Subject: blot module for our mini gel tank

Hello,

Our mini gel tank is used in research and teaching labs, which now want to blot in it as well. Please design a wet transfer blot module for it: a reusable cassette that moves the proteins of one gel onto a membrane. We expect to sell 6,000 a year, as a middle-priced product.

Gels measure up to 85 x 75 x 1 mm, membranes 83 x 73 x 0.2 mm and the two papers 85 x 78 x 0.8 mm. Transfer must be even over the whole membrane, and nothing may drag over the gel during closing. Users load the module lying flat and pour on 10 ml of buffer. Buffer is costly, so a run may use 150 ml at most; up to 0.2 litre of plain water may go into the chamber for cooling. Gas must escape. Closing it and seating it may each take 50 N by hand. Dry, it should weigh under 250 g.

The tank stays as it is. Each chamber is 106 mm wide and 49.1 mm front to back at the floor, and 105 mm deep, with walls leaning out 2.5 degrees. The negative pole is a bare 1.5 mm wire along the front wall, 94 mm wide, 83 mm above the floor. The positive pole is a 4 mm socket in the lid, 39 mm off the front wall and parallel to it. It sits 43.5 mm left of centre over one chamber and right of centre over the other. A pin must reach 140 mm above the floor. The module must work in both chambers, and lifting the lid must cut the current.

A run lasts up to an hour at 20 V and 0.39 A; 30 V is the limit. Rooms are at 4 to 25 °C, and the buffer should stay below 40 °C. It is Tris-glycine with up to 20% methanol. The module is rinsed with mild detergent and never autoclaved.

We have a normal labware shop: machining, presses, welding, printing and plastics moulding. Suppliers cover castings, rubber, foam, coatings and electrical parts.

The designer's answer:

**A pocket of buffer inside a chamber of water**

The buffer limit decides the layout. An open cassette would need the chamber filled to the gel's upper edge, about 95 mm up. That is roughly 110 x 53 x 95 mm, or 550 ml less the solids, against 150 ml allowed. So the module itself must be the vessel: two shells sealed along both sides and the lower end, and open at the top for pouring and for gas. The water outside cools it and balances part of the head on the seal.

The membrane will lie under 7 mm from the anode. A wire grid's field only evens out about one wire spacing away, so a grid would need some 14 runs across 90 mm, each one fixed. I take flat plates. The cathode is 86.6 x 81.4 mm and the anode 90.4 x 85.1 mm, so both cover a centred 85 x 75 mm gel.

From the cathode up, the stack is sponge, paper, gel, membrane, paper, sponge. The papers, gel and membrane make 2.8 mm. Two 7 mm sponges bring it to 16.8 mm, and the plates close to 14.4 mm, so the sponges give 2.4 mm, or 17%. I estimate 24 N for that. They act as the springs and take up differences in the gel.

**Closing over a wet gel**

A hinge at the closed end is the obvious choice, but it drags. With its axis level with the seal, the stack begins about 10 mm away. The upper plate touches there with the lid still 2.4/10.3 rad open, about 13 degrees. The plate lies 15 mm above the axis, so it would slide 3.5 mm over the stack on the rest of the way.

So the halves are separate, and the anode half is pressed straight down. Ribs on the lower half's wall guide its skirt with 0.3 mm of play. At the closed end, two sprung hooks enter loops on the anode half and snap over ledges with 0.2 mm of play. Each hook is 1.4 mm thick, bends 0.8 mm and stands 13.2 mm above its root. The strain is 3 x 1.4 x 0.8 / (2 x 13.2²) = 1%. At half the height it would be 4%, too much for a polycarbonate part that is snapped at every run.

To open it, the user tips the anode half 7 degrees by its grip. The ledges sit 9.4 mm above the seal, so they swing back 1.1 mm and clear the 0.8 mm barbs.

The seal must share the 50 N with the sponges, which leaves 26 N over about 283 mm of gasket. A solid strip 1.8 mm wide in soft silicone (modulus about 1.5 MPa), squeezed 26%, would take 1.5 x 0.26 x 1.8 = 0.7 N/mm, or 200 N. I use a thin lip instead, 0.6 mm thick and leaning inward at 45 degrees. The rim folds it down 0.7 mm, and the buffer's head presses it on. I estimate 9 N. The rim then lands on the flange, and that stop sets the plate gap.

At the open end a flat silicone band, 2.4 mm high, dams the tray while it lies flat. Ten millilitres, plus 4 ml displaced by the plate, stand 1.9 mm deep on the 89 x 84 mm floor.

**Held shut by the tank**

A latch at the open end would hold the halves together anywhere, but the module must also be pressed against the front wall to make contact with the wire. One feature can do both. Two hollow ramps on the anode half bear on the rear wall. On the front wall the cathode half stands on its two rear feet, and the sprung contacts hold its front feet off by about 0.2 mm. The module measures 52.8 mm over ramps and soles, which is 0.2 mm more than the chamber offers at the ramps once the loops stand on its floor.

About the closed end, the ramps must hold the sponges at 50 mm and the lip at about 34 mm, on a lever of 32 mm: (24 x 50 + 9 x 34) / 32 = 47 N. I estimate that the sprung chamber and the contacts give 54 N. Outside the tank, the user pinches a domed grip on one half against a sloping grip on the other. The mouth between them is where buffer goes in.

**Current in and out**

The lid's socket changes sides between the chambers. The module cannot be turned round to follow it, because the wire is always on the front wall. So it carries two 4 mm plugs, 87 mm apart and both positive. With no cable or switch on the module, lifting the lid breaks the circuit.

The anode must not dissolve. At 0.39 A for an hour, 1,400 C could take up to 0.4 g of iron out of a steel plate. Bare titanium grows an insulating oxide, so I use titanium grade 2 with a platinum skin. The cathode can be stainless steel 316. Both are 0.6 mm thick. At 1.5 mm the two would weigh about 80 g more and take the module past 250 g.

Each cathode arm goes down through a silicone grommet into a front foot, where an M3 screw clamps it to a spring clip. The clip's crown stands 1 mm proud of the soles and the wire 1.5 mm proud of the wall, so it bends 2.5 mm. At 2.5 N/mm that gives 6 N.

**Making and building it**

At 6,000 a year each shell is worth an injection mould. Polycarbonate gives stiff walls and hooks that spring. Moulding asks for draft, mostly 1 degree, cored feet and ramps, one slide for the plug pockets, and three slides for the cathode half's feet and screw holes. The plates and clips are stamped and bent, the gasket and grommets compression moulded, and the sponges die cut. Plugs, screws, nuts and spring washers are bought. The nuts sit in moulded traps, because no spanner reaches them.

On the cathode half, the grommets go in first. The plate's arms are pushed through them, and its far edge is heat-staked. Clips, washers and nuts slide into the feet from the side, the screws follow, and the gasket is pressed into its groove. On the anode half, the plate is laid in and staked, washers and nuts are dropped into their traps, and the plugs are screwed in. I start with 0.12 N m on every thread, since more would make the plastic creep.

**Against the brief**

- Whole membrane: met only with the membrane centred on its papers within 0.2 mm. Three ribs on each side of the tray leave the stack 1.4 mm of play, and the plate itself can sit 0.2 mm off centre: 41.5 + 1.4 + 0.2 = 43.1 mm, inside the cathode's 43.3 mm. Without the ribs the play would be 2.1 mm, and the membrane could overhang the cathode by 0.5 mm. Laid flush with the papers' edge, it sits 1 mm off and still overhangs by 0.8 mm, so the ribs must reach at least 0.8 mm further in, into small notches in the cathode's edge. Evenness is to be tested.
- No drag in closing: met for the straight press, within 0.3 mm of play. If the user then lets go, the grip rises 3 degrees, and pinching it shut again shifts the anode 15 x sin 3° = 0.8 mm along the upper sponge. Whether the gel feels that is to be tested.
- 10 ml lying flat: 1.9 mm deep behind a 2.4 mm band. Closing on soaked sponges can press out up to 85 x 80 x 2.4 mm = 16 ml more, so spilling is to be tested, as is tightness. Beside soaked sponges the tray holds only (89 x 84 - 85 x 80) x 2.4 mm = 1.6 ml, so a shallow dish, 130 x 160 mm inside, comes in the box. The module is loaded and closed in it, and what runs over is poured back in at the mouth once the module stands in the tank.
- Buffer: met. The room inside the skirt up to the band is 99 x 89 x 15.6 mm, 137 ml before walls and stack are taken off, against 150 ml.
- Seal between buffer and cooling water: missed with a loose pair of module and tank, whose ramps press with 54 - 26 = 28 N where 47 N are needed. Otherwise to be tested. With the closed end hanging on its hooks, 0.5 mm of lip squeeze remains.
- Gas: met, through the open mouth.
- Closing force: 24 + 9 N less the lid's weight, about 32 N; to be tested.
- Seating force, with 54 N on the ramps and 43 N on the rear feet: (54 + 43) x (0.25 + tan 2.5°) + 1 = 29 N with friction at 0.25, and about 44 N at 0.4. Missed with a pair 0.1 mm tight, which adds 26 N at both places: (80 + 69) x (0.4 + tan 2.5°) + 1 = 67 N. The friction is to be tested.
- Mass: about 200 g against 250 g, met.
- Fit: 105 mm wide in 106 mm, met. The plug tips stand 140.5 mm above the floor, met as drawn with only 0.5 mm to spare. Whether that covers the tolerances of shell and plug is to be worked out; if not, the plug must be longer.
- Current cut by the lid: met.
- Both chambers: a plug stands at each place of the socket, 43.5 mm from centre and 39.1 mm off the front wall against 39 mm. But the leaning side walls leave the module 53 + 23.5 x tan 2.5° - 52.5 = 1.5 mm of play to either side, so the cathode half needs guides that centre it under the lid. Whether the lid leaves room for the idle plug, which is live under it, is to be tested.
- 30 V: isolation is to be tested.
- Below 40 °C: to be tested. 7.8 W for an hour heats 0.32 litre by 21 K without losses, so a run started at 25 °C depends on what the tank sheds. That could end at 46 °C, so the instructions call for buffer and water from the refrigerator: 4 + 21 = 25 °C, with 15 K left for what a warm room adds and for the buffer running warmer than the water.
- Buffer, detergent and repeated use: to be tested, above all the strained hooks in 20% methanol.
- Cost: not costed.

The wedge is the weakest point. I estimate that the chamber springs at 260 N/mm, so 0.1 mm of moulding error moves the clamping by 26 N. A loose pair may not hold the halves shut, and a tight pair with high friction passes 50 N. Tuning the ramp height on real tanks can't cure that scatter. Without a latch, the sponges also lift the grip about 3 degrees whenever the user lets go on the bench. A latch at the open end must therefore hold the halves shut, on the 50 - 32 = 18 N that closing leaves. About 100 mm from the closed end, it carries (24 x 50 + 9 x 34) / 100 = 15 N; its form, its release and its room in the tank are to be worked out. The ramps must become softer springs that only press the contacts home; their force and place are to be worked out. They must also bear higher up: now they sit 11.5 mm above the rear feet's lower edge and the contacts 56 mm, so the contacts' 2 x 6 = 12 N ask for 12 x 56 / 11.5 = 58 N.

The model that follows shows the module without its dish, and doesn't have the latch, the softer ramps, the longer ribs with their notches or the centring guides yet. It can't be released until they are made, the plug's length is settled and the open tests are passed.

design.py (build123d, millimetres) builds the pieces and their assembly, and ends with product, the parts list, where each made piece names the folder of its shop programs. Its other words: bodies: what moves as one, the first standing still; joins: how the copies of a body hold; joints: a tree, each at 0 in the pose drawn; after: joints that move first; holds_by: the pair that keeps a setting, or hand, or load; loose: taken away before the rest moves; flexible: thin and springy; stops: copies that meet at the end of a range; followers: pushed along until they touch; order: each copy with the way it comes from, and how far; show: about six seconds of the product at work; set: formed after fitting; prop: only held or worked on; bends: pressed aside as the other moves; limbs: a latch, tab or flap that bends as part of its piece; yearly: how many are made in a year; spec: the ratings, loads, sizes and flows of such a product; turn: leaves its place by turning. Part 1 of 2:

FILE: design.py
"""Mini blot module, closed and lying on its feet: plugs toward -y, the end that goes first into the tank toward +y."""
from math import cos, radians, sin, sqrt, tan

from build123d import *

# Both shells
HALF, END, CORNER = 52.2, 111.5, 16  # outline at the seal
RIM, TOP = 28, 46  # heights of the seal and of the cover
WALL, SKIRT, DRAFT = 2.4, 2.7, 1
ROOT_R = WALL / 2  # in the corners between walls
SHUT_OFF = 3  # draft of the edges along which a mould's parting steps
FLARE = 0.3  # what the draft adds to a wall between cover and rim
SLOPE = tan(radians(DRAFT))
CEILING = TOP - WALL
PITCH, END_PITCH = 18.5, 17.7  # of the ribs, and of the five guides at the closed end
END_RIBS = [k * PITCH for k in (-1.5, -0.5, 0.5, 1.5)]
LOOP_X, LOOP_W, LOOP_END, LOOP_WALL = 30.2, 13.4, 119, 1.5
STOP_Y, STOP_W = 20.2, 1.6  # ribs that end the blot area
RING, STROKE, RIB_W, RELIEF = 11.6, 1.3, 2, 0.7  # polarity signs and grip ribs
LEDGE_Y, LEDGE_Z = END + 4.8, 37.4  # the edge of the ledge in each loop, on which a hook catches
M3_CLEAR, NUT_TRAP = 3.4, 5.66  # ISO 273 hole; slot for an ISO 4032 nut
NUT_SEAT, WASHER_SEAT = 3.25, 3.6  # from a screw's axis to where its nut and washer lie when dropped in

# Anode shell
FRONT, SHOULDER_Z, SKIRT_Y, EDGE_R = 1.5, 32.4, 12, 1.8
BULKHEAD = (4.5, 6.5)  # the wall that carries the plugs
POCKET_X, POCKET_TOP, BOSS = 49.3, 44, 7.6
PLUG_X, PLUG_Z = 43.5, 39.1
GRIP_HALF, GRIP_Z, GRIP_Y, GRIP_LEAN = 36.7, 35.3, -4.5, 10
SILL_SLOT = (2.8, 4.7, 34.2)  # y from, y to, top of the slot that cores the sill under each boss
GUSSET, GUSSET_TOP, GUSSET_END = 2.2, 47, 18
DOME, DOME_R, DOME_WALL = (0, -10, 13.4), 44, 2.2
CRESCENT_Y, CRESCENT_R = -26.2, 43  # the curved wall behind the dome
DOME_RIBS = [(-2.8, 7.2, 26.5), (2.7, 7.5, 24.5), (8.3, 4, 21), (13.5, -15, 15)]  # y, x from, x to
PLUS_Y = 1.2
RAMP_BASE, RAMP_CREST, RAMP_TOP = (39.5, 57, 87), (44.7, 63, 79.5), 52.8  # inner x, y from, y to
LUG_W, LUG_L, SIDE_RIBS = 1.6, 2.3, (-0.5, 0.5, 3.5)  # side ribs: in pitches, between the cathode's
BAFFLE_X, BAFFLE_Y, BAFFLE_Z, BAFFLE_T = 38.6, 11.6, 36.2, 1.3
JAW_L = 3.4  # two jaws on each baffle keep the plug's nut from turning

# Cathode shell
BACK, FLANGE_Y = 24.4, 12.3
FLANGE_OUT = 0.3  # proud of the skirt, so that the land outside the groove fills
GROOVE_IN, GROOVE_W, GROOVE_D = 1.1, 1.8, 2  # depth
LINK_X, TRAY_Y, STOP_H = 43.7, 15.6, 2.5  # the sills' ends, the wall's ends, and the height of sills and stop ribs
GROOVE_Y = TRAY_Y - GROOVE_W - 0.1
TRAY_IN, TRAY_WALL, TRAY_H = 5.1, 2.5, 13
GUIDE_IN, GUIDE_Y = 3, 30.3  # ribs that centre the skirt
TRAY_RIBS, TRAY_RIB = (-0.3, 1.5, 3.3), 0.8  # ribs that centre the stack: in pitches, between the skirt's; and their reach
STOP_HALF, STOP_STUB, BLOT_W, BLOT_L = 35.6, 3.4, 85, 80
BLOT_Y = STOP_Y + STOP_W / 2 + 0.2
TAB_HALF, TAB_R, TAB_TIP, TAB_ROOT = 39.7, 14, -5.2, 15  # the flat grip
TAB_Z, TAB_SLOPE, TAB_T = 24.1, 31, 2.6
TAB_RIBS, TAB_RIB_X = (3.5, 8.3, 13.1), (9.8, 30)  # up the slope, and across
FOOT_X, FOOT_WALL = (33.5, 42.5), 1.8
FRONT_FOOT = [(13.5, BACK), (14.8, 0), (26, 0), (30, 8), (36, 10), (38, BACK)]
REAR_FOOT = [(72, BACK), (83, 0), (91, 0), (98, 4), (101, BACK)]  # its heel is a 30 degree lead-in that rides over the tank's bar
REAR_ROOM = [(74, BACK), (84.2, FOOT_WALL), (90.5, FOOT_WALL), (96.3, 5.1), (99.2, BACK)]
SCREW_X, SCREW_Z, SEAT_Y, CLAMP_Y = 39, 18.5, 14.5, 16.4
CLIP_ROOM = [(CLAMP_Y, BACK), (CLAMP_Y, FOOT_WALL), (40, FOOT_WALL), (40, 7), (29, 7), (28.7, 9.4), (34.4, 11.4), (36.2, BACK)]
TRAP_Y, TRAP_WALL = (18.5, 21.1), 1.8  # the slot for the clip's nut, behind its washer
HOOK_W, HOOK_T, HOOK_LOW, HOOK_RIB = 8.9, 1.4, BACK - 3, 1.7  # a hook on a ribbed bracket stands in each loop, made tall so that it springs
BARB, STEM_GAP, CATCH_PLAY = 0.8, 0.3, 0.2  # its reach over the ledge, and its play before and above it
HOOK_Y, CATCH_Z = LEDGE_Y - STEM_GAP - HOOK_T - 0.25, LEDGE_Z + CATCH_PLAY
HOOK_BACK = [(HOOK_Y + HOOK_T + (z - BACK) * SLOPE, z) for z in (HOOK_LOW, CATCH_Z)]
HEEL_Y, HEEL_H, HEEL_LEAN = END + 0.2, 4.5, 6  # before the hook, it keeps the skirt against the guides
TIP = 7  # degrees by which the anode is tipped about its closed end to clear the barbs

# Electrodes and clips
SHEET, CATHODE_BEND, ANODE_BEND = 0.6, 0.8, 1.5  # inside radii: titanium takes 2.5 thicknesses
ANODE_HALF, ANODE_END, PLATE_R, ANODE_ARM, EYE = 45.2, 106.3, 8.5, (32, 38), 7.6
CATHODE_IN = TRAY_IN + TRAY_WALL + ROOT_R + 0.1  # the plate lies flat, inside the radius at the wall's root
CATHODE_HALF, CATHODE_END, CATHODE_R = HALF - CATHODE_IN, END - CATHODE_IN, CORNER - CATHODE_IN
ARM_W, TAIL, EYE_R, SHEET_R, RELIEF_GAP = 6, 3.5, 1.5, 0.5, 0.4
NOTCH_W, NOTCH_Y, STAKE_H = 2.6, BLOT_Y + BLOT_L - 0.5, 1
CLIP_T, CLIP_R, CLIP_LEGS, CLIP_BENDS = 0.5, 2, (14, 16, 6), (70, 55)
CLIP_FREE = 3.5  # degrees by which the first bend opens when free: the crown then stands 1 mm proud of the soles

# Gasket and stack
SQUEEZE, LIP_T, LIP_REACH = 0.7, 0.6, 1  # the lip leans inward at 45 degrees, and folds flat across the groove
STEM_T, GASKET_BASE = 0.5, 0.8  # the lip's stem, which bends with it, and the height of the foot under it
GASKET_GRIP, BAND_T = 0.15, 2.4  # oversize on each side, and the band's height
GROMMET_WALL, GROMMET_SQUEEZE, GROMMET_H, GROMMET_Z = 1, 0.2, 1.8, BACK + 1  # round each arm of the cathode
BAND_HALF = HALF - TRAY_IN - TRAY_WALL + 3 * GASKET_GRIP  # at the groove's floor
PAD_T, PAD_R, PAPER, GEL, MEMBRANE = 7, 4, (85, 78, 0.8), (80, 72, 1), (83, 73, 0.2)
STACK_Y, STACK_Z = BLOT_Y + BLOT_L / 2, (RIM + CEILING) / 2
SANDWICH = 2 * PAPER[2] + GEL[2] + MEMBRANE[2]

# 4 mm plug with M3 stud; ISO 4032 M3 nut, DIN 137 spring washer
PLUG_L, PLUG_R, PIN_R, HEX_AF, HEX_L, STUD_L, WASHER_T = 21, 2, 1.7, 6, 2.5, 11, 0.5
CAGE, CAGE_RING, CAGE_T, CAGE_BOW = (5.8, 17.8), 1.5, 0.3, 0.45

# One chamber of the mini gel tank and its cathode bar, standing on the bench behind the module
TANK_Y, TANK_W, TANK_DEPTH = 240, 106, 105  # inside: the foot of the front wall, the width there, and the depth
TANK_WALL, TANK_R, TANK_DRAFT = 3, 3, 2.5
WEDGE = 0.2  # by which the ramps spring the chamber open when the loops stand on its floor
BAR_D, BAR_W, BAR_R, BAR_H, BAR_LEG = 1.5, 94, 3, 83, 18  # a U of wire on the front wall, level with the clips' crowns
TANK_SLOPE, UPRIGHT = tan(radians(TANK_DRAFT)), 90 - TANK_DRAFT  # seated, the module leans with its soles on the front wall
FLOOR_Y = LOOP_END - BACK * TANK_SLOPE  # where the chamber's floor then meets the plane of the soles
TANK_GAP = RAMP_TOP * cos(radians(2 * TANK_DRAFT)) / cos(radians(TANK_DRAFT)) - 2 * (FLOOR_Y - RAMP_CREST[2]) * TANK_SLOPE - WEDGE  # front to back, at the floor

ON_FLOOR = (Align.CENTER, Align.CENTER, Align.MIN)


def outline(inset, front, half=HALF, end=END, corner=CORNER):
    """The module's plan, round at the closed end."""
    with BuildSketch() as plan:
        with Locations((0, front)):
            Rectangle(2 * (half - inset), end - inset - front, align=(Align.CENTER, Align.MIN))
        fillet(plan.vertices().group_by(Axis.Y)[-1], corner - inset)
    return plan.sketch


def span(x0, x1, y0, y1):
    return Face(Wire.make_polygon([(x, y) for x, y in ((x0, y0), (x1, y0), (x1, y1), (x0, y1))]))


def block(x0, x1, y0, y1, z0, z1, taper=0):
    """A box that starts at z0 and narrows toward z1."""
    with BuildPart() as box:
        with BuildSketch(Plane((0, 0, z0), x_dir=(1, 0, 0), z_dir=(0, 0, z1 - z0))):
            with Locations(((x0 + x1) / 2, (y0 + y1) / 2 * (1 if z1 > z0 else -1))):
                Rectangle(x1 - x0, y1 - y0)
        extrude(amount=abs(z1 - z0), taper=taper)
    return box.part


def across(profile, x0, x1):
    """A side profile of (y, z) points, drawn out from x0 to x1."""
    return Solid.extrude(Face(Wire.make_polygon([(x0, y, z) for y, z in profile])), (x1 - x0, 0, 0))


def pair(shape):
    return [shape, shape.mirror(Plane.YZ)]


def rib(length, thick, height, lead):
    """A drafted rib on z = 0 that reaches along +y, with a lead-in at its top."""
    with BuildPart() as fin:
        add(block(-thick / 2, thick / 2, -1, length, 0, height, DRAFT * 0.7))
        chamfer(fin.edges().group_by(Axis.Z)[-1].sort_by(Axis.Y)[-1], lead)
    return fin.part


def sign(plus):
    """A polarity sign in its ring."""
    with BuildSketch() as mark:
        Circle(RING / 2)
        Circle(RING / 2 - STROKE * 0.8, mode=Mode.SUBTRACT)
        for turn in (0, 90) if plus else (0,):
            SlotOverall(RING * 0.66, STROKE, rotation=turn)
    return mark.sketch


def ball(radius):
    return Pos(DOME) * Rot(-90, 0, 0) * Rot(0, 0, 90) * Solid.make_sphere(radius)


def grip_front(z):
    return GRIP_Y - (z - GRIP_Z) * tan(radians(GRIP_LEAN))


def grip_side(y):
    """Half the grip's width: it narrows toward the plugs' tips, for the slide."""
    return GRIP_HALF + (y - BULKHEAD[1]) * SLOPE


def gussets():
    """The two gussets and the wall that joins them to the dome's mouth."""
    side = [(grip_side(y) - GUSSET - 0.2, y) for y in (GRIP_Y + 0.7, GUSSET_END)] + [(grip_side(y), y) for y in (GUSSET_END, DOME[1])]
    with BuildPart() as frame:
        with BuildSketch(Plane.XY.offset(GRIP_Z)):
            Polygon(*[(-x, y) for x, y in side], *side[::-1], align=None)
        extrude(amount=GUSSET_TOP - GRIP_Z, taper=DRAFT)
        fillet(frame.edges().group_by(Axis.Z)[-1], 0.6)
    return frame.part


def boss_relief():
    """Cores the sill under a plug's boss."""
    return block(PLUG_X - BOSS / 2, PLUG_X + BOSS / 2, *SILL_SLOT[:2], SHOULDER_Z - 1, SILL_SLOT[2], DRAFT)


def loop_mouth():
    """A loop's bore below the ledge: its back is a ramp that bends the hook aside."""
    half = LOOP_W / 2 - LOOP_WALL - 0.2
    side = [(END + (z - RIM) * SLOPE / 2, z) for z in (LEDGE_Z, BACK)] + [(LOOP_END - LOOP_WALL, BACK), (LEDGE_Y, LEDGE_Z)]
    return block(LOOP_X - half, LOOP_X + half, END - 1, LOOP_END, BACK, TOP, DRAFT / 2) & across(side, 0, HALF)


def loop():
    """A foot in the tank, and the socket of a hook; behind the flange it reaches past the rim."""
    with BuildPart() as tube:
        with BuildSketch(Plane.XY.offset(RIM)) as plan:
            with Locations((LOOP_X, END)):
                RectangleRounded(LOOP_W, 2 * (LOOP_END - END), 2)
        extrude(amount=TOP - RIM, taper=DRAFT / 2)
        fillet(tube.edges().group_by(Axis.Z)[-1], 0.5)
        extrude(plan.sketch, RIM - BACK, dir=(0, 0, -1), taper=DRAFT)
        add([across([(0, RIM), (END + 0.7, RIM), (END + 2.5, BACK), (0, BACK)], 0, HALF), loop_mouth()], mode=Mode.SUBTRACT)
        with BuildSketch(Plane.XY.offset(TOP)):
            with Locations((LOOP_X, END)):
                RectangleRounded(LOOP_W - 2 * LOOP_WALL, LOOP_END - END - LOOP_WALL, 0.8, align=(Align.CENTER, Align.MIN))
        extrude(amount=LEDGE_Z - TOP, taper=DRAFT / 2, mode=Mode.SUBTRACT)
    return tube.part


def ramp(inset=0.0, foot=CEILING):
    """The wedge that bears on the tank; with an inset, the core that hollows it."""
    levels = []
    for z in (foot, RAMP_TOP - inset):
        x, y0, y1 = (a + (b - a) * (z - TOP) / (RAMP_TOP - TOP) for a, b in zip(RAMP_BASE, RAMP_CREST))
        levels.append((x + 1.25 * inset, HALF - (z - RIM) * SLOPE - 1.2 * inset - 0.05, y0 + 1.35 * inset, y1 - 1.35 * inset, z))
    (x0, x1, y0, y1, z0), (u0, u1, v0, v1, z1) = levels
    with BuildPart() as wedge:
        with BuildSketch(Plane.XZ):
            Polygon((x0, z0), (x1, z0), (u1, z1), (u0, z1), align=None)
        extrude(amount=-END)
        add(across([(y0, z0), (y1, z0), (v1, z1), (v0, z1)], 0, HALF), mode=Mode.INTERSECT)
        fillet(wedge.edges() - wedge.edges().group_by(Axis.Z)[0], ROOT_R)
    return wedge.part


def notch():
    """Where the cover gives way to the dome."""
    with BuildPart() as room:
        with Locations((0, CRESCENT_Y, RIM)):
            Cone(CRESCENT_R, CRESCENT_R + 20 * SLOPE, 20, rotation=(0, 0, -90), align=ON_FLOOR)
        add(across([(0, RIM), (BULKHEAD[0] - FLARE, RIM), (BULKHEAD[0] - FLARE + 20 * SLOPE, RIM + 20), (0, RIM + 20)], -HALF, HALF))
        add(block(GUSSET / 2 - GRIP_HALF, GRIP_HALF - GUSSET / 2, 0, END, RIM, 2 * TOP), mode=Mode.INTERSECT)
    return room.part


def dome():
    """The grip's outside, with its ribs and plus sign."""
    with BuildPart() as cap:
        with BuildSketch(Plane.XY.offset(GRIP_Z)):
            with Locations((0, PLUS_Y)):
                add(sign(True))
            for y, x0, x1 in DOME_RIBS:
                with Locations(*{(side * (x0 + x1) / 2, y) for side in (1, -1)}):
                    SlotOverall(x1 - x0, RIB_W)
        extrude(amount=DOME_R)
        add(ball(DOME_R + RELIEF), mode=Mode.INTERSECT)
        fillet(cap.faces().filter_by(GeomType.SPHERE).edges(), 0.3)
        add(ball(DOME_R))
        add(block(-GRIP_HALF + 1.3, GRIP_HALF - 1.3, DOME[1] + 0.5, END, GRIP_Z, 2 * TOP), mode=Mode.INTERSECT)
    return cap.part


def scoop():
    """The hollow under the dome, through which buffer is poured; a second plus sign stands in it."""
    with BuildPart() as letters:
        with BuildSketch(Plane.XY.offset(TOP)):
            with Locations((0, PLUS_Y - 2)):
                add(sign(True))
        extrude(amount=DOME_R)
        add(ball(DOME_R - DOME_WALL - RELIEF), mode=Mode.SUBTRACT)
    with BuildPart() as hollow:
        with Locations((0, CRESCENT_Y, RIM)):
            Cone(CRESCENT_R + 0.7, CRESCENT_R + 0.7 - 35 * SLOPE, 35, rotation=(0, 0, -90), align=ON_FLOOR)
        add(ball(DOME_R - DOME_WALL), mode=Mode.INTERSECT)
        add(letters.part, mode=Mode.SUBTRACT)
    return hollow.part


def inside():
    """The room within the skirt, behind the bulkhead and the crescent wall."""
    with BuildPart() as room:
        with BuildSketch(Plane.XY.offset(RIM)) as plan:
            add(outline(SKIRT, BULKHEAD[1] - FLARE))
            with Locations((0, CRESCENT_Y)):
                Circle(CRESCENT_R + WALL, mode=Mode.SUBTRACT)
            fillet(plan.vertices().group_by(Axis.Y)[0], 1.2)
        extrude(amount=CEILING - RIM, taper=DRAFT)
        fillet(room.edges().group_by(Axis.Z)[-1], 0.7)
    return room.part


def anode_moulding():
    inner, cradle = GRIP_HALF - GUSSET, sqrt(WASHER_SEAT ** 2 - (NUT_TRAP / 2) ** 2)
    with BuildPart() as shell:
        # cover and skirt, notched for the grip
        with BuildSketch(Plane.XY.offset(RIM)) as plan:
            add(outline(0, FRONT - FLARE))
            fillet(plan.vertices().group_by(Axis.Y)[0], 2.5)
        extrude(amount=TOP - RIM, taper=DRAFT)
        fillet(shell.edges().group_by(Axis.Z)[-1], EDGE_R)
        add(notch(), mode=Mode.SUBTRACT)
        fillet([e for e in shell.edges().group_by(Axis.Z)[-1] if abs(e.center().X) < inner and e.center().Y < STOP_Y], 1)
        add(pair(ramp()))
        fillet(shell.edges(Select.NEW).group_by(Axis.Z)[-1], ROOT_R)
        add(pair(loop()))
        # shoulder pockets and plug bosses
        add(pair(block(inner, POCKET_X, 0, BULKHEAD[0], GRIP_Z, POCKET_TOP)), mode=Mode.SUBTRACT)
        with BuildSketch(Plane.XZ.offset(-BULKHEAD[0])):
            with Locations((-PLUG_X, PLUG_Z), (PLUG_X, PLUG_Z)):
                Circle(BOSS / 2)
                Rectangle(BOSS, BOSS / 2 + 0.4, align=(Align.CENTER, Align.MAX))
        extrude(amount=BULKHEAD[0], taper=DRAFT)
        add(pair(boss_relief()), mode=Mode.SUBTRACT)
        # grip: gussets, end wall and dome
        add(gussets())
        add(dome())
        add(across([(grip_front(z), z) for z in (RIM, 2 * TOP)] + [(-40, RIM)], -HALF, HALF), mode=Mode.SUBTRACT)
        # inside
        for room in (inside(), scoop(), *pair(ramp(WALL, CEILING - 2))):
            add(room, mode=Mode.SUBTRACT)
        add(across([(-1, RIM), (-1, SHOULDER_Z), (BULKHEAD[1], SHOULDER_Z), (SKIRT_Y, RIM)], -HALF, HALF), mode=Mode.SUBTRACT)
        add(across([(DOME[1], RIM), (DOME[1], GRIP_Z), (BULKHEAD[0], GRIP_Z), (STOP_Y, CEILING - 1), (STOP_Y, RIM)], -GRIP_HALF, GRIP_HALF), mode=Mode.SUBTRACT)
        # seats of the plate's arms, baffles whose jaws hold the nuts and cradle the washers, stop rib, side ribs
        add(pair(block(PLUG_X - EYE / 2, PLUG_X + EYE / 2, BULKHEAD[1] - 1, BULKHEAD[1] + 0.04, CEILING, PLUG_Z - EYE / 2, DRAFT / 2)))
        add(pair(block(BAFFLE_X, PLUG_X, BAFFLE_Y, BAFFLE_Y + BAFFLE_T, CEILING, BAFFLE_Z, DRAFT / 2)))
        add(pair(block(PLUG_X - 0.5, HALF - 1.5, BAFFLE_Y, BAFFLE_Y + BAFFLE_T, CEILING, RIM + 2, DRAFT / 2)))
        for jaw in ((BAFFLE_X, PLUG_X - NUT_TRAP / 2), (PLUG_X + NUT_TRAP / 2, PLUG_X + NUT_TRAP / 2 + BAFFLE_T)):
            add(pair(block(*jaw, BAFFLE_Y - JAW_L, BAFFLE_Y + BAFFLE_T, CEILING, BAFFLE_Z, DRAFT / 2)))
            add(pair(block(*jaw, BULKHEAD[1] + SHEET + 0.1, BAFFLE_Y, CEILING, PLUG_Z + cradle, DRAFT / 2)))
        add(pair(block(PLUG_X - BAFFLE_T / 2, PLUG_X + BAFFLE_T / 2, BAFFLE_Y - JAW_L, BAFFLE_Y + 0.5, CEILING, PLUG_Z + NUT_SEAT, DRAFT)))
        add(block(0.5 - ANODE_ARM[0], ANODE_ARM[0] - 0.5, STOP_Y - STOP_W / 2, STOP_Y + STOP_W / 2, CEILING, CEILING - 2, DRAFT))
        for k in SIDE_RIBS:
            add(pair(Pos(HALF - SKIRT, GUIDE_Y + k * PITCH, CEILING) * Rot(0, 180, 0) * Rot(0, 0, -90) * rib(2, 1.4, 10, 1.5)))
        with BuildSketch(Plane.XZ):
            with Locations((-PLUG_X, PLUG_Z), (PLUG_X, PLUG_Z)):
                Circle(M3_CLEAR / 2)
        extrude(amount=-BULKHEAD[1] - 0.1, mode=Mode.SUBTRACT)
    return shell.part


def make_anode_shell(staked=True):
    """Four lugs on the end wall are heat-staked over the plate's edge."""
    under = CEILING - SHEET
    with BuildPart() as shell:
        add(anode_moulding())
        for x in END_RIBS:
            add(block(x - LUG_W / 2, x + LUG_W / 2, ANODE_END + 0.2, END - 1.5, CEILING, under - STAKE_H * (1 if staked else 2)))
            if staked:
                add(block(x - LUG_W / 2, x + LUG_W / 2, ANODE_END + 0.2 - LUG_L, ANODE_END + 0.2, under, under - STAKE_H))
    return shell.part


def tab_top(y):
    return TAB_Z + (y - TAB_TIP) * tan(radians(TAB_SLOPE))


def tab_underside():
    """From the grip's tip to the flange, as (y, z)."""
    return [(y, tab_top(y) - TAB_T) for y in (TAB_TIP, FLANGE_Y - 0.25)] + [(FLANGE_Y, RIM)]


def cathode_grip():
    """A dam across the open end, from which the ribbed grip slopes away."""
    with BuildPart() as marks:
        with BuildSketch(Pos(0, TAB_TIP, TAB_Z) * Rot(TAB_SLOPE, 0, 0)):
            with Locations((0, TAB_RIBS[1] + 0.6)):
                add(sign(False))
            with Locations(*[(side * sum(TAB_RIB_X) / 2, y) for side in (1, -1) for y in TAB_RIBS]):
                SlotOverall(TAB_RIB_X[1] - TAB_RIB_X[0], RIB_W)
        extrude(amount=RELIEF, dir=(0, 0, 1))
        fillet([e for f in marks.faces() if f.normal_at().Z > 0.8 for e in f.edges()], 0.3)
    with BuildPart() as grip:
        with BuildSketch(Plane.XY.offset(TAB_Z - TAB_T)) as plan:
            add(span(-TAB_HALF, TAB_HALF, TAB_TIP, TAB_ROOT))
            fillet(plan.vertices().group_by(Axis.Y)[0], TAB_R)
            fillet(plan.vertices().group_by(Axis.Y)[-1], 1.8)
        extrude(amount=TOP - RIM, taper=DRAFT)
        add(across(tab_underside() + [(TAB_ROOT, RIM)] + [(y, tab_top(y)) for y in (TAB_ROOT, TAB_TIP)], -HALF, HALF), mode=Mode.INTERSECT)
        fillet(max(grip.faces(), key=lambda f: f.area * f.normal_at().Z).edges(), 0.9)
        add(marks.part)
    return grip.part


def foot(profile):
    """A foot on the +x side, drafted on both flanks."""
    with BuildPart() as fin:
        add(across(profile, *FOOT_X))
        add(block(*FOOT_X, 0, END, BACK, -1, DRAFT / 2), mode=Mode.INTERSECT)
        fillet(fin.edges().group_by(Axis.Z)[0], 0.7)
    return fin.part


def foot_pockets():
    """The rooms in the +x feet, open to the side; the front one is open to the rear for the clip, and a channel in it seats the washer and the nut."""
    floor, high, front = FOOT_X[0] + FOOT_WALL, NUT_TRAP / 2 + TRAP_WALL, CLAMP_Y + SHEET + CLIP_T + 0.1
    with BuildPart() as rooms:
        for profile in (CLIP_ROOM, REAR_ROOM):
            with BuildSketch(Plane.YZ.offset(FOOT_X[1])):
                Polygon(*profile, align=None)
            extrude(amount=floor - FOOT_X[1], taper=DRAFT / 2)
        with BuildSketch(Plane.YZ.offset(floor)):
            add(span(front, TRAP_Y[1] + TRAP_WALL, SCREW_Z - high, SCREW_Z + high))
            for y, half in zip(TRAP_Y, (WASHER_SEAT, NUT_TRAP / 2)):
                add(span(CLAMP_Y, y, SCREW_Z - half, SCREW_Z + half), mode=Mode.SUBTRACT)
        extrude(amount=NUT_TRAP + 0.5, dir=(1, 0, 0), taper=DRAFT / 2, mode=Mode.SUBTRACT)
        add(across([(y, SCREW_Z + k * WASHER_SEAT) for y, k in ((TRAP_Y[0], -1), (TRAP_Y[1] + 1, -1), (TRAP_Y[1] + 1, 1), (TRAP_Y[0], 1))], floor, SCREW_X - NUT_SEAT), mode=Mode.SUBTRACT)
    return rooms.solids()


def arm_well():
    """A grommet's seat in the floor, over the slot that passes the +x arm."""
    wall = GROMMET_WALL - GROMMET_SQUEEZE
    with BuildPart() as well:
        with BuildSketch(Plane.XY.offset(GROMMET_Z)):
            with Locations((SCREW_X, CLAMP_Y + SHEET / 2)):
                RectangleRounded(ARM_W + 2 * wall, SHEET + 2 * wall, wall)
        extrude(amount=RIM - GROMMET_Z, taper=-DRAFT / 2)
        add(block(SCREW_X - ARM_W / 2 - 0.2, SCREW_X + ARM_W / 2 + 0.2, CLAMP_Y - 0.1, CLAMP_Y + SHEET + 0.3, GROMMET_Z, BACK, DRAFT))
    return well.part


def screw_room():
    """A clip screw's spot face and hole, from the front."""
    with BuildPart() as room:
        for diameter, y in ((6, SEAT_Y), (M3_CLEAR, CLAMP_Y + 0.5)):
            with BuildSketch(Plane.XZ.offset(-y)):
                with Locations((SCREW_X, SCREW_Z)):
                    Circle(diameter / 2)
            extrude(amount=END / 2)
    return room.part


def groove():
    """The gasket's groove: round three sides, and inward past the ends of the wall."""
    with BuildPart() as room:
        for inset, z, depth, mode in ((0, RIM, -GROOVE_D, Mode.ADD), (GROOVE_W, RIM - GROOVE_D, GROOVE_D, Mode.SUBTRACT)):
            with BuildSketch(Plane.XY.offset(z)):
                add(outline(GROOVE_IN + inset, GROOVE_Y + inset))
            extrude(amount=depth, taper=DRAFT, mode=mode)
        add(block(-LINK_X, LINK_X, 0, TRAY_Y + 1, RIM - GROOVE_D, RIM, DRAFT), mode=Mode.SUBTRACT)
    return room.part


def hook_flanks(y0, y1, z):
    """A hook's width, drafted from the flange's face to z."""
    return block(LOOP_X - HOOK_W / 2, LOOP_X + HOOK_W / 2, y0, y1, RIM, z, SHUT_OFF)


def hook():
    """Snaps over a loop's ledge as the anode is pressed straight down, and holds the closed end while the grips are pinched."""
    land, root, nose, slit = END - GROOVE_IN + 0.2, END - 6, LEDGE_Y + BARB, HOOK_Y - 1
    lean = HEEL_Y + HEEL_H * tan(radians(HEEL_LEAN))
    bracket = [(land, RIM), (land, BACK), (root, BACK), (root + 3, HOOK_LOW)]
    barb = [(nose, CATCH_Z), (nose - 0.02, CATCH_Z + 0.6), (nose - 1.3, CATCH_Z + 2.8), (HOOK_Y + 0.4, CATCH_Z + 2.8)]
    heel = [(slit, BACK), (slit - 0.1, RIM + HEEL_H + 1), (lean + 0.5, RIM + HEEL_H + 1), (lean, RIM + HEEL_H), (HEEL_Y, RIM)]
    with BuildPart() as catch:
        with BuildSketch(Plane.YZ) as side:
            Polygon(*bracket, *HOOK_BACK, *barb, (HOOK_Y, BACK), *heel, align=None)
            fillet([v for v in side.vertices() if v.X > END and abs(v.Y - BACK) < 0.01], 0.45)
        extrude(amount=HALF, dir=(1, 0, 0))
        add(hook_flanks(root - 1, LOOP_END, HOOK_LOW) + hook_flanks(root - 1, LOOP_END, TOP), mode=Mode.INTERSECT)
        add(block(LOOP_X - HOOK_W / 2 + HOOK_RIB, LOOP_X + HOOK_W / 2 - HOOK_RIB, root - 1, END, HOOK_LOW, BACK, DRAFT), mode=Mode.SUBTRACT)
    return catch.part


def cathode_moulding():
    with BuildPart() as shell:
        # floor and flange, with a hook for each loop
        with BuildSketch(Plane.XY.offset(RIM)):
            add(outline(-FLANGE_OUT, FLANGE_Y))
        extrude(amount=BACK - RIM, taper=DRAFT)
        add(pair(hook()))
        add(block(1 - FOOT_X[0], FOOT_X[0] - 1, STOP_Y, END - 6, BACK, RIM - WALL), mode=Mode.SUBTRACT)
        # the wall round the stack, and its ribs
        with BuildSketch(Plane.XY.offset(RIM)):
            add(outline(TRAY_IN, TRAY_Y))
            add(outline(TRAY_IN + TRAY_WALL, 0), mode=Mode.SUBTRACT)
        extrude(amount=TRAY_H, taper=DRAFT)
        with BuildSketch(Plane.XY.offset(RIM)):
            with Locations((0, STOP_Y)):
                SlotOverall(2 * STOP_HALF, STOP_W)
                with GridLocations(BLOT_W + STOP_STUB, 0, 2, 1):
                    SlotOverall(STOP_STUB, STOP_W)
        extrude(amount=STOP_H, taper=DRAFT)
        fillet(shell.edges().sort_by_distance((0, CATHODE_END, RIM))[0], ROOT_R)  # round the tray's floor, from one stop rib to the other
        guide = rib(TRAY_IN - GUIDE_IN, 1.7, TRAY_H - 0.3, 1.5)
        for y in [TRAY_Y + 1] + [GUIDE_Y + k * PITCH for k in range(4)]:
            add(pair(Pos(HALF - TRAY_IN, y, RIM) * Rot(0, 0, -90) * guide))
        with Locations((0, END - TRAY_IN, RIM)):
            with GridLocations(END_PITCH, 0, 5, 1):
                add(guide)
        with Locations(*[Pos(x, END - TRAY_IN - TRAY_WALL, RIM) * Rot(0, 0, 180) for x in END_RIBS]):
            add(rib(1.6, 2, TRAY_H - 0.3, 1))
        for k in TRAY_RIBS:
            add(pair(Pos(HALF - TRAY_IN - TRAY_WALL, GUIDE_Y + k * PITCH, RIM) * Rot(0, 0, 90) * rib(TRAY_RIB, 2, TRAY_H - 0.3, 1)))
        # the grip, and a sill from each of its ends to the gasket
        add(cathode_grip())
        add(pair(block(TAB_HALF - 3, LINK_X, GROOVE_Y - 0.2, TAB_ROOT - 0.1, RIM, RIM + STOP_H, DRAFT)))
        add(groove(), mode=Mode.SUBTRACT)
        # feet, wells for the plate's arms, screw seats
        add(pair(foot(FRONT_FOOT)) + pair(foot(REAR_FOOT)))
        add([p for room in foot_pockets() for p in pair(room)], mode=Mode.SUBTRACT)
        add(pair(arm_well()) + pair(screw_room()), mode=Mode.SUBTRACT)
    return shell.part


def make_cathode_shell(staked=True):
    """The toes of the four end ribs stand in the plate's notches and are heat-staked over it."""
    toe, over = BLOT_Y + BLOT_L, RIM + SHEET
    with BuildPart() as shell:
        add(cathode_moulding())
        for x in END_RIBS:
            add(block(x - 1, x + 1, toe, toe + 1.5, RIM, over + (0 if staked else 2.4 * STAKE_H)))
            if staked:
                add(block(x - 2, x + 2, toe, toe + 1.6, over, over + STAKE_H))
    return shell.part


def elbow(x0, x1, y, radius):
    """An arm's bend: from a plate on z = 0, down to a leg whose front face is at y."""
    with BuildPart() as bend:
        with BuildSketch(Plane.YZ.offset(x0)):
            with Locations((y + SHEET + radius, -radius)):
                Circle(radius + SHEET)
                Circle(radius, mode=Mode.SUBTRACT)
                Rectangle(5, 5, align=(Align.MAX, Align.MIN), mode=Mode.INTERSECT)
        extrude(amount=x1 - x0)
    return bend.part


def electrode(plan, leg, arm, y, radius):
    """A plate on z = 0 whose two arms bend down into legs at y."""
    with BuildPart() as plate:
        with BuildSketch() as flat:
            add(plan)
            add(pair(span(*arm, y + SHEET + radius, BLOT_Y)))
            fillet([v for v in flat.vertices() if BLOT_Y - 1 < v.Y < BLOT_Y + 1 or v.Y > NOTCH_Y - 1 and abs(v.X) < END_RIBS[-1] + NOTCH_W], SHEET_R)
        extrude(amount=SHEET, dir=(0, 0, 1))
        add(pair(elbow(*arm, y, radius)))
        add(pair(Solid.extrude(Plane.XZ.offset(-y) * leg.face(), (0, SHEET, 0))))
    return plate.part


def make_anode_plate():
    """Titanium with a platinum skin; an eye on each arm lies under a plug's nut, and a relief parts it from the bend."""
    eye, neck = PLUG_Z - CEILING + SHEET, -ANODE_BEND - RELIEF_GAP - SHEET_R
    (inner, outer), (near, tip), (low, high) = ANODE_ARM, (PLUG_X - EYE / 2, PLUG_X + EYE / 2), (eye - EYE / 2, eye + EYE / 2)
    with BuildSketch() as leg:
        Polygon((inner, low), (tip, low), (tip, high), (near, high), (near, neck), (outer, neck), (outer, -ANODE_BEND), (inner, -ANODE_BEND), align=None)
        fillet([v for v in leg.vertices() if abs(v.Y - eye) > EYE / 2 - 0.1], EYE_R)
        fillet([v for v in leg.vertices() if abs(v.Y - neck) < 0.01], SHEET_R)
        with Locations((PLUG_X, eye)):
            Circle(M3_CLEAR / 2, mode=Mode.SUBTRACT)
    return electrode(outline(0, BLOT_Y, ANODE_HALF, ANODE_END, PLATE_R), leg.sketch, ANODE_ARM, BULKHEAD[1], ANODE_BEND)


def make_cathode_plate():
    """Its arms pass through grommets in the floor into the front feet."""
    arm = (SCREW_X - ARM_W / 2, SCREW_X + ARM_W / 2)
    with BuildSketch() as plan:
        add(outline(0, BLOT_Y, CATHODE_HALF, CATHODE_END, CATHODE_R))
        add([span(x - NOTCH_W / 2, x + NOTCH_W / 2, NOTCH_Y, END) for x in END_RIBS], mode=Mode.SUBTRACT)
    with BuildSketch() as leg:
        add(span(*arm, SCREW_Z - RIM - TAIL, -CATHODE_BEND))
        fillet(leg.vertices().group_by(Axis.Y)[0], EYE_R)
        with Locations((SCREW_X, SCREW_Z - RIM)):
            Circle(M3_CLEAR / 2, mode=Mode.SUBTRACT)
    return electrode(plan.sketch, leg.sketch, arm, CLAMP_Y, CATHODE_BEND)


def make_clip():
    """Spring contact for the tank's cathode bar, drawn pressed flush with the soles; the origin is its screw hole, on the clamped face."""
    with BuildPart() as clip:
        with BuildSketch(Plane.YZ):
            with BuildLine():
                path = Line((CLIP_T / 2, TAIL), (CLIP_T / 2, TAIL - CLIP_LEGS[0]))
                for angle, length in zip(CLIP_BENDS, CLIP_LEGS[1:]):
                    path = JernArc(path @ 1, path % 1, CLIP_R + CLIP_T / 2, angle)
                    path = Line(path @ 1, path @ 1 + (path % 1) * length)
            trace(line_width=CLIP_T)
        extrude(amount=ARM_W / 2, both=True)
        corners = [e for e in clip.edges() if abs(e.length - CLIP_T) < 0.01]
        fillet([e for e in corners if e.center().Z > 0] + ShapeList(corners).sort_by(Axis.Y)[-2:], SHEET_R)
        with BuildSketch(Plane.XZ):
            Circle(M3_CLEAR / 2)
        extrude(amount=-1, mode=Mode.SUBTRACT)
    return clip.part


def band_flanks():
    """The band's length, drafted from the groove's floor to its top."""
    return block(-BAND_HALF, BAND_HALF, FLANGE_Y - 5, STOP_Y + 5, RIM - GROOVE_D, RIM + BAND_T, SHUT_OFF)


def make_gasket():
    """Drawn free: the rim folds the lip. The band dams the tray's open end, and its ends plug the gaps between sills and wall."""
    floor, top, x, y = RIM - GROOVE_D, RIM + SQUEEZE, HALF - GROOVE_IN, END - GROOVE_IN
    wide, shoulder, tip = GROOVE_W + GASKET_GRIP, floor + GASKET_BASE, LIP_T * sin(radians(45))
    foot = [(0, shoulder), (-GASKET_GRIP, shoulder), (-GASKET_GRIP, floor + 0.4), (0.2, floor), (GROOVE_W - 0.2, floor), (wide, floor + 0.4), (wide, shoulder)]
    lip = [(STEM_T, shoulder), (STEM_T, top - LIP_REACH + STEM_T - 2 * tip), (LIP_REACH + tip, top - tip), (LIP_REACH, top), (0, top - LIP_REACH)]
    link = (GROOVE_Y - GASKET_GRIP, GROOVE_Y + wide)
    with BuildPart() as gasket:
        add(block(-HALF, HALF, TAB_ROOT - 0.1 - GASKET_GRIP, STOP_Y - STOP_W / 2 + GASKET_GRIP, RIM, RIM + BAND_T))
        add(pair(block(LINK_X - GASKET_GRIP, HALF, *link, floor, RIM + BAND_T)))
        add(band_flanks(), mode=Mode.INTERSECT)
        add(pair(block(LINK_X - GASKET_GRIP, x - STEM_T / 2, *link, floor, shoulder)))
        with BuildLine() as path:
            FilletPolyline((x, link[0]), (x, y), (-x, y), (-x, link[0]), radius=CORNER - GROOVE_IN)
        with BuildSketch(Plane.XZ.offset(-link[0])):
            Polygon(*[(x - inward, z) for inward, z in foot + lip], align=None)
        sweep(path=path.line)
        add(pair(block(SCREW_X - ARM_W / 2 - 0.1, SCREW_X + ARM_W / 2 + 0.1, CLAMP_Y - 0.1, STOP_Y, RIM, RIM + SHEET + 0.1)), mode=Mode.SUBTRACT)
    return gasket.part


def make_grommet():
    # Drawn free: its well squeezes it onto an arm of the cathode
    with BuildPart() as grommet:
        with BuildSketch():
            RectangleRounded(ARM_W + 2 * GROMMET_WALL, SHEET + 2 * GROMMET_WALL, GROMMET_WALL)
            Rectangle(ARM_W, SHEET, mode=Mode.SUBTRACT)
        extrude(amount=GROMMET_H)
        chamfer(grommet.faces().sort_by(Axis.Z)[0].outer_wire().edges(), 0.3)
    return grommet.part


def make_pad():
    """Drawn free: the closed module squeezes it."""
    with BuildPart() as pad:
        with BuildSketch():
            RectangleRounded(BLOT_W, BLOT_L, PAD_R)
        extrude(amount=PAD_T)
    return pad.part


def make_layer(size):
    with BuildPart() as layer:
        Box(*size, align=ON_FLOOR)
    return layer.part


def make_tank():
    # One of the two chambers, without base and handles; the origin lies under the foot of the front wall
    with BuildPart() as tank:
        for wall, z, mode in ((TANK_WALL, 0, Mode.ADD), (0, TANK_WALL, Mode.SUBTRACT)):
            with BuildSketch(Plane.XY.offset(z)):
                with Locations((0, TANK_GAP / 2)):
                    RectangleRounded(TANK_W + 2 * wall, TANK_GAP + 2 * wall, TANK_R + wall)
            extrude(amount=TANK_WALL + TANK_DEPTH - z, taper=-TANK_DRAFT, mode=mode)
    return tank.part


def make_tank_bar():
    # It lies on y = 0, the tank's front wall; the ends that run on to the tank's plug are left off
    with BuildPart() as bar:
        with BuildLine(Plane.XZ.offset(-BAR_D / 2)) as path:
            FilletPolyline((-BAR_W / 2, BAR_H + BAR_LEG), (-BAR_W / 2, BAR_H), (BAR_W / 2, BAR_H), (BAR_W / 2, BAR_H + BAR_LEG), radius=BAR_R)
        with BuildSketch(Plane(path.line @ 0, z_dir=path.line % 0)):
            Circle(BAR_D / 2)
        sweep(path=path.line)
    return bar.part


def make_plug():
    """4 mm lantern plug: the hexagon bears on z = 0, the M3 stud points to -z."""
    with BuildPart() as plug:
        with BuildSketch(Plane.XZ):
            with BuildLine():
                Polyline((0, PLUG_L), (0, -STUD_L), (1.5, -STUD_L), (1.5, 0), (PLUG_R, 0), (PLUG_R, CAGE[0] - 0.2), (PIN_R, CAGE[0] - 0.2),
                         (PIN_R, CAGE[1] + 0.2), (PLUG_R, CAGE[1] + 0.2), (PLUG_R, PLUG_L - PLUG_R))
                RadiusArc((PLUG_R, PLUG_L - PLUG_R), (0, PLUG_L), -PLUG_R)
            make_face()
        revolve(axis=Axis.Z)
        add([hexagon(HEX_AF, HEX_L), cage()])
    return plug.part


def cage():
    # The plug's captive spring, eight bowed leaves between two rings, is drawn in one with the pin
    low, high, middle = CAGE[0] + CAGE_RING, CAGE[1] - CAGE_RING, sum(CAGE) / 2
    with BuildPart() as spring:
        with BuildSketch(Plane.XZ):
            with BuildLine():
                for r in (PIN_R - 0.05, PIN_R - 0.05 + CAGE_T):
                    Line((r, CAGE[0]), (r, low))
                    ThreePointArc((r, low), (r + CAGE_BOW, middle), (r, high))
                    Line((r, high), (r, CAGE[1]))
                for z in CAGE:
                    Line((r - CAGE_T, z), (r, z))
            make_face()
        revolve(axis=Axis.Z)
        with Locations((0, 0, middle)), PolarLocations(PLUG_R, 8, 22.5):
            Box(1.5, 0.4, high - low - 0.4, mode=Mode.SUBTRACT)
    return spring.part


def hexagon(flats, height):
    with BuildPart() as nut:
        Cylinder(flats * 0.58, height, align=ON_FLOOR)
        chamfer(nut.edges().filter_by(GeomType.CIRCLE), flats * 0.075)
        with BuildSketch():
            RegularPolygon(flats / 2, 6, major_radius=False)
        extrude(amount=height, mode=Mode.INTERSECT)
    return nut.part


def make_nut():
    with BuildPart() as nut:
        add(hexagon(5.5, 2.4))
        Cylinder(1.5, 6, mode=Mode.SUBTRACT)
    return nut.part


def make_washer():
    """Pressed flat, as it sits."""
    with BuildPart() as washer:
        Cylinder(3.5, WASHER_T, align=ON_FLOOR)
        Cylinder(1.6, 2, mode=Mode.SUBTRACT)
    return washer.part


def make_screw():
    with BuildPart() as screw:
        Cylinder(2.8, 2.4, align=ON_FLOOR)
        fillet(screw.edges().sort_by(Axis.Z)[-1], 1.4)
        Cylinder(1.5, 6, align=(Align.CENTER, Align.CENTER, Align.MAX))
        with Locations((0, 0, 2.4)):
            Box(3, 0.7, 2.6, mode=Mode.SUBTRACT)
            Box(0.7, 3, 2.6, mode=Mode.SUBTRACT)
    return screw.part

if __name__ == "__main__":
    plug, nut, washer, screw = make_plug(), make_nut(), make_washer(), make_screw()
    clip, grommet, pad, paper = make_clip(), make_grommet(), make_pad(), make_layer(PAPER)
    forward, rearward, on_point, low = (90, 0, 0), (-90, 0, 0), (-90, 0, 90), STACK_Z - SANDWICH / 2
    assembly = Compound(children=[
        Location() * make_cathode_shell(),  # Cathode shell-1
        Location((0, 0, RIM)) * make_cathode_plate(),  # Cathode plate-1
        Location() * make_gasket(),  # Gasket-1
        *[Location((x, CLAMP_Y + SHEET / 2, GROMMET_Z)) * grommet for x in (-SCREW_X, SCREW_X)],  # Grommet
        *[Location((x, CLAMP_Y + SHEET, SCREW_Z)) * clip for x in (-SCREW_X, SCREW_X)],  # Clip
        *[Location((x, SEAT_Y, SCREW_Z), forward) * screw for x in (-SCREW_X, SCREW_X)],  # Screw
        *[Location((x, CLAMP_Y + SHEET + CLIP_T, SCREW_Z), rearward) * washer for x in (-SCREW_X, SCREW_X)],  # Washer
        *[Location((x, CLAMP_Y + SHEET + CLIP_T + WASHER_T, SCREW_Z), rearward) * nut for x in (-SCREW_X, SCREW_X)],  # Clip nut
        Location() * make_anode_shell(),  # Anode shell-1
        Location((0, 0, CEILING - SHEET)) * make_anode_plate(),  # Anode plate-1
        *[Location((x, 0, PLUG_Z), forward) * plug for x in (-PLUG_X, PLUG_X)],  # Banana plug
        *[Location((x, BULKHEAD[1] + SHEET, PLUG_Z), rearward) * washer for x in (-PLUG_X, PLUG_X)],  # Washer
        *[Location((x, BULKHEAD[1] + SHEET + WASHER_T, PLUG_Z), on_point) * nut for x in (-PLUG_X, PLUG_X)],  # Nut
        *[Location((0, STACK_Y, z)) * pad for z in (low - PAD_T, low + SANDWICH)],  # Sponge pad
        *[Location((0, STACK_Y, z)) * paper for z in (low, low + SANDWICH - PAPER[2])],  # Filter paper
        Location((0, STACK_Y, low + PAPER[2])) * make_layer(GEL),  # Gel-1
        Location((0, STACK_Y, low + PAPER[2] + GEL[2])) * make_layer(MEMBRANE),  # Membrane-1
        Location((0, TANK_Y, 0)) * make_tank(),  # Tank-1
        Location((0, TANK_Y, TANK_WALL), (TANK_DRAFT, 0, 0)) * make_tank_bar(),  # Tank bar-1
    ])

LAYERS = [("upper pad", "Sponge pad-2", 72), ("upper paper", "Filter paper-2", 62), ("membrane", "Membrane-1", 51), ("gel", "Gel-1", 40),
          ("lower paper", "Filter paper-1", 29), ("lower pad", "Sponge pad-1", 18)]
LIFT = 100  # of the anode, clear of the lifted layers
HOOKS, HOOK_BEND = {"left hook": -LOOP_X, "right hook": LOOP_X}, 5  # where they stand, and the degrees that they can bend aside
THUMB, FINGER = [0, PLUS_Y, DOME[2] + DOME_R - 1.5], [0, PLUS_Y, tab_top(PLUS_Y) - TAB_T]  # where the grips are pinched
PALM = [0, STACK_Y, TOP]  # where the anode is pressed down
CLOSING = [[LIFT, -0.9], [8.5, -0.9], [2.4, 2], [SQUEEZE, 20], [CATCH_PLAY, 30], [0.15, 27], [0, 32]]  # mm, N: weight, then the hooks, the pads and the lip
TANK_LIFT = TANK_DEPTH + 5  # of the module, clear of the tank's rim
SWING = Vector(0, TANK_Y + FLOOR_Y, TANK_WALL) / 2 + Vector(0, TANK_WALL, FLOOR_Y - TANK_Y) / 2 / tan(radians(UPRIGHT / 2))  # the centre of its turn from bench to tank
DRAG = 4  # the last of the way down, on which the bar bends the clips and the walls wedge the ramps
SEATING = [[TANK_LIFT, -2], [DRAG, -2], [1.7, 26], [1, 26], [0, 29]]  # mm, N: weight, then the clips' lead-ins and the wedge
CONTACTS, WEDGED = [["Clip-1", "Tank bar-1"], ["Clip-2", "Tank bar-1"]], ["Anode shell-1", "Tank-1"]

product = {
    "name": "Mini blot module",
    "yearly": 6000,
    "pieces": {
        "Anode shell": {"folder": "anode_shell", "material": "PC", "finish": "white plastic", "set": True},
        "Cathode shell": {"folder": "cathode_shell", "material": "PC", "finish": "white plastic", "set": True},
        "Anode plate": {"folder": "anode_plate", "material": "titanium grade 2", "finish": "platinised titanium"},
        "Cathode plate": {"folder": "cathode_plate", "material": "stainless steel 316", "finish": "stainless steel"},
        "Clip": {"folder": "clip", "material": "stainless spring steel 301", "finish": "stainless steel", "flexible": True},
        "Gasket": {"folder": "gasket", "material": "silicone", "finish": "#2c2e36 rubber"},  # a soft grade, 40 Shore A
        "Grommet": {"folder": "grommet", "material": "silicone", "finish": "#2c2e36 rubber"},
        "Sponge pad": {"folder": "sponge_pad", "material": "foam", "finish": "#e6e2d6 foam"},  # open-cell polyester, used wet
        "Banana plug": {"bought": "4 mm lantern plug with M3 stud, gilt, 30 V 10 A", "material": "brass", "finish": "gold", "grams": 3.2,
                        "threads": [{"male": True, "d": 3, "pitch": 0.5, "from": [0, 0, 0], "to": [0, 0, -STUD_L]}]},
        "Screw": {"bought": "ISO7045 M3x6", "material": "stainless steel 316", "finish": "stainless steel"},
        "Nut": {"bought": "ISO4032 M3", "material": "brass", "finish": "brass"},
        "Clip nut": {"bought": "ISO4032 M3", "material": "stainless steel 316", "finish": "stainless steel"},
        "Washer": {"bought": "DIN137 M3", "material": "stainless steel 316", "finish": "stainless steel"},
        "Filter paper": {"bought": "blotting paper 85 x 78 x 0.8", "material": "paper", "finish": "white paper", "grams": 2, "prop": True},
        "Gel": {"bought": "mini gel 80 x 72 x 1", "material": "polyacrylamide", "finish": "#a9c4e8 plastic", "grams": 6, "prop": True},
        "Membrane": {"bought": "blotting membrane 83 x 73", "material": "PVDF", "finish": "white plastic", "grams": 0.5, "prop": True},
        "Tank": {"bought": "mini gel tank", "material": "PC", "finish": "clear", "grams": 150, "prop": True},
        "Tank bar": {"bought": "mini gel tank", "material": "stainless steel 316", "finish": "stainless steel", "grams": 2, "prop": True},
    },
    "bodies": {
        "tank": ["Tank-1", "Tank bar-1"],
        "cathode": ["Cathode shell-1", "Cathode plate-1", "Gasket-1", *[f"{piece}-{k}" for piece in ("Grommet", "Clip", "Screw", "Washer", "Clip nut") for k in (1, 2)]],
        "anode": ["Anode shell-1", "Anode plate-1", "Banana plug-1", "Banana plug-2", "Washer-3", "Washer-4", "Nut-1", "Nut-2"],
        **{name: [copy] for name, copy, _ in LAYERS},
    },
    "joins": [["Anode shell-1", "Anode plate-1", "stake"], ["Cathode shell-1", "Cathode plate-1", "stake"],
              *[[copy, "Cathode shell-1", "press"] for copy in ("Gasket-1", "Grommet-1", "Grommet-2")]],
    "joints": [
        # The module is lifted off the bench, turned upright over the tank and lowered into it
        {"name": "module", "type": "turn-slide", "on": "tank", "moves": "cathode", "at": list(SWING), "axis": [0, 0, 1], "about": [-1, 0, 0],
         "range": {"slide": [0, TANK_LIFT], "turn": [0, UPRIGHT]}, "after": {"module.slide": TANK_LIFT, "module.turn": UPRIGHT}, "loose": True, "holds_by": WEDGED},
        # The anode goes on straight and flat, and its loops bend the hooks aside; tipped by its grip, it lifts off past them.
        {"name": "lid", "type": "turn-slide", "on": "cathode", "moves": "anode", "at": [0, END, RIM], "axis": [0, 0, 1], "about": [-1, 0, 0],
         "range": {"slide": [0, LIFT], "turn": [0, TIP]}, "after": {name: HOOK_BEND for name in HOOKS}, "loose": True, "holds_by": "hand"},
        *[{"name": name, "type": "slide", "on": "cathode", "moves": name, "at": [0, STACK_Y, STACK_Z], "axis": [0, 0, 1], "range": [0, lift], "loose": True,
           "after": {"lid.slide": LIFT, **{above: far for above, _, far in LAYERS[:k]}}} for k, (name, _, lift) in enumerate(LAYERS)],
    ],
    "limbs": [{"name": name, "of": "Cathode shell-1", "box": [[x - HOOK_W, HOOK_Y - 0.5, BACK + 0.5], [x + HOOK_W, LOOP_END, TOP]],
               "at": [x, HOOK_Y + HOOK_T / 2, BACK + 0.5], "axis": [1, 0, 0], "range": [0, HOOK_BEND]} for name, x in HOOKS.items()],
    "followers": [{"joint": name, "between": [name, "Anode shell-1"], "toward": -1} for name in HOOKS],
    "bends": CONTACTS,
    "stops": [{"joint": "lid.slide", "at": 0, "between": ["Anode shell-1", "Cathode shell-1"]}, {"joint": "module.slide", "at": 0, "between": WEDGED}],
    "order": [
        {"put": ["Cathode shell-1"]},
        {"put": ["Grommet-1", "Grommet-2"], "from": [0, 0, 1], "travel": 20},
        {"put": ["Cathode plate-1"], "from": [0, 0, 1], "travel": 30},
        {"put": ["Clip-1"], "from": [-1, 0, 0], "travel": 20}, {"put": ["Clip-2"], "from": [1, 0, 0], "travel": 20},
        {"put": ["Washer-1"], "from": [-1, 0, 0], "travel": 20}, {"put": ["Washer-2"], "from": [1, 0, 0], "travel": 20},
        {"put": ["Clip nut-1"], "from": [-1, 0, 0], "travel": 20}, {"put": ["Clip nut-2"], "from": [1, 0, 0], "travel": 20},
        {"put": ["Screw-1", "Screw-2"], "from": [0, -1, 0], "travel": 30},  # 0.12 N m, as the plugs: more would make the plastic creep
        {"put": ["Gasket-1"], "from": [0, 0, 1], "travel": 20},
        *[{"put": [copy], "from": [0, 0, 1], "travel": 20} for _, copy, _ in LAYERS[::-1]],
        {"group": "anode", "steps": [
            {"put": ["Anode shell-1"]},
            {"put": ["Anode plate-1"], "from": [0, 0, -1], "travel": 25},
            {"put": ["Washer-3", "Washer-4"], "from": [0, 0, -1], "travel": 20},
            {"put": ["Nut-1", "Nut-2"], "from": [0, 0, -1], "travel": 20},
            {"put": ["Banana plug-1", "Banana plug-2"], "from": [0, -1, 0], "travel": 25}]},
        {"put": ["@anode"], "from": [0, 0, 1], "travel": 30},
        {"put": ["Tank-1", "Tank bar-1"], "from": [0, 0, 1], "travel": 30},
    ],
    "show": [
        {"move": {"lid.turn": TIP}, "seconds": 0.5}, {"move": {"lid.slide": LIFT}, "seconds": 0.8},
        {"move": {"lid.turn": 0, **{name: lift for name, _, lift in LAYERS}}, "seconds": 1},
        *[{"move": {name: 0}, "seconds": 0.2} for name, _, _ in LAYERS[::-1]],
        {"move": {"lid.slide": 10}, "seconds": 0.9}, {"move": {"lid.slide": 0}, "seconds": 0.7},
        {"move": {"module.slide": TANK_LIFT}, "seconds": 0.5}, {"move": {"module.turn": UPRIGHT}, "seconds": 0.7}, {"move": {"module.slide": 0}, "seconds": 1},
    ],
    "spec": {
        "size": [105, 140, 60], "grams": 200, "volts": 30, "watts": 7.8,
        "mates": [["Banana plug-1", "4 mm plug"]],
        "wetted": ["Anode shell-1", "Cathode shell-1", "Anode plate-1", "Cathode plate-1", "Gasket-1", "Grommet-1", "Grommet-2", "Sponge pad-1", "Sponge pad-2"],
        "meets": ["water", "transfer buffer with 20% methanol", "ethanol"], "range_c": [4, 40],
        "loads": [{"on": "Anode shell-1", "newtons": 50, "way": [0, 0, -1], "at": PALM},
                  {"on": "Anode shell-1", "newtons": 90, "way": [0, 0, -1], "at": [RAMP_CREST[0] + 3, sum(RAMP_CREST[1:]) / 2, RAMP_TOP]},
                  {"on": "Anode shell-1", "newtons": 60, "way": [0, 0, -1], "at": THUMB},
                  {"on": "Cathode shell-1", "newtons": 60, "way": [0, 0, 1], "at": FINGER},
                  {"on": "Banana plug-1", "newtons": 15, "way": [0, 1, 0], "at": [-PLUG_X, -PLUG_L, PLUG_Z]}],
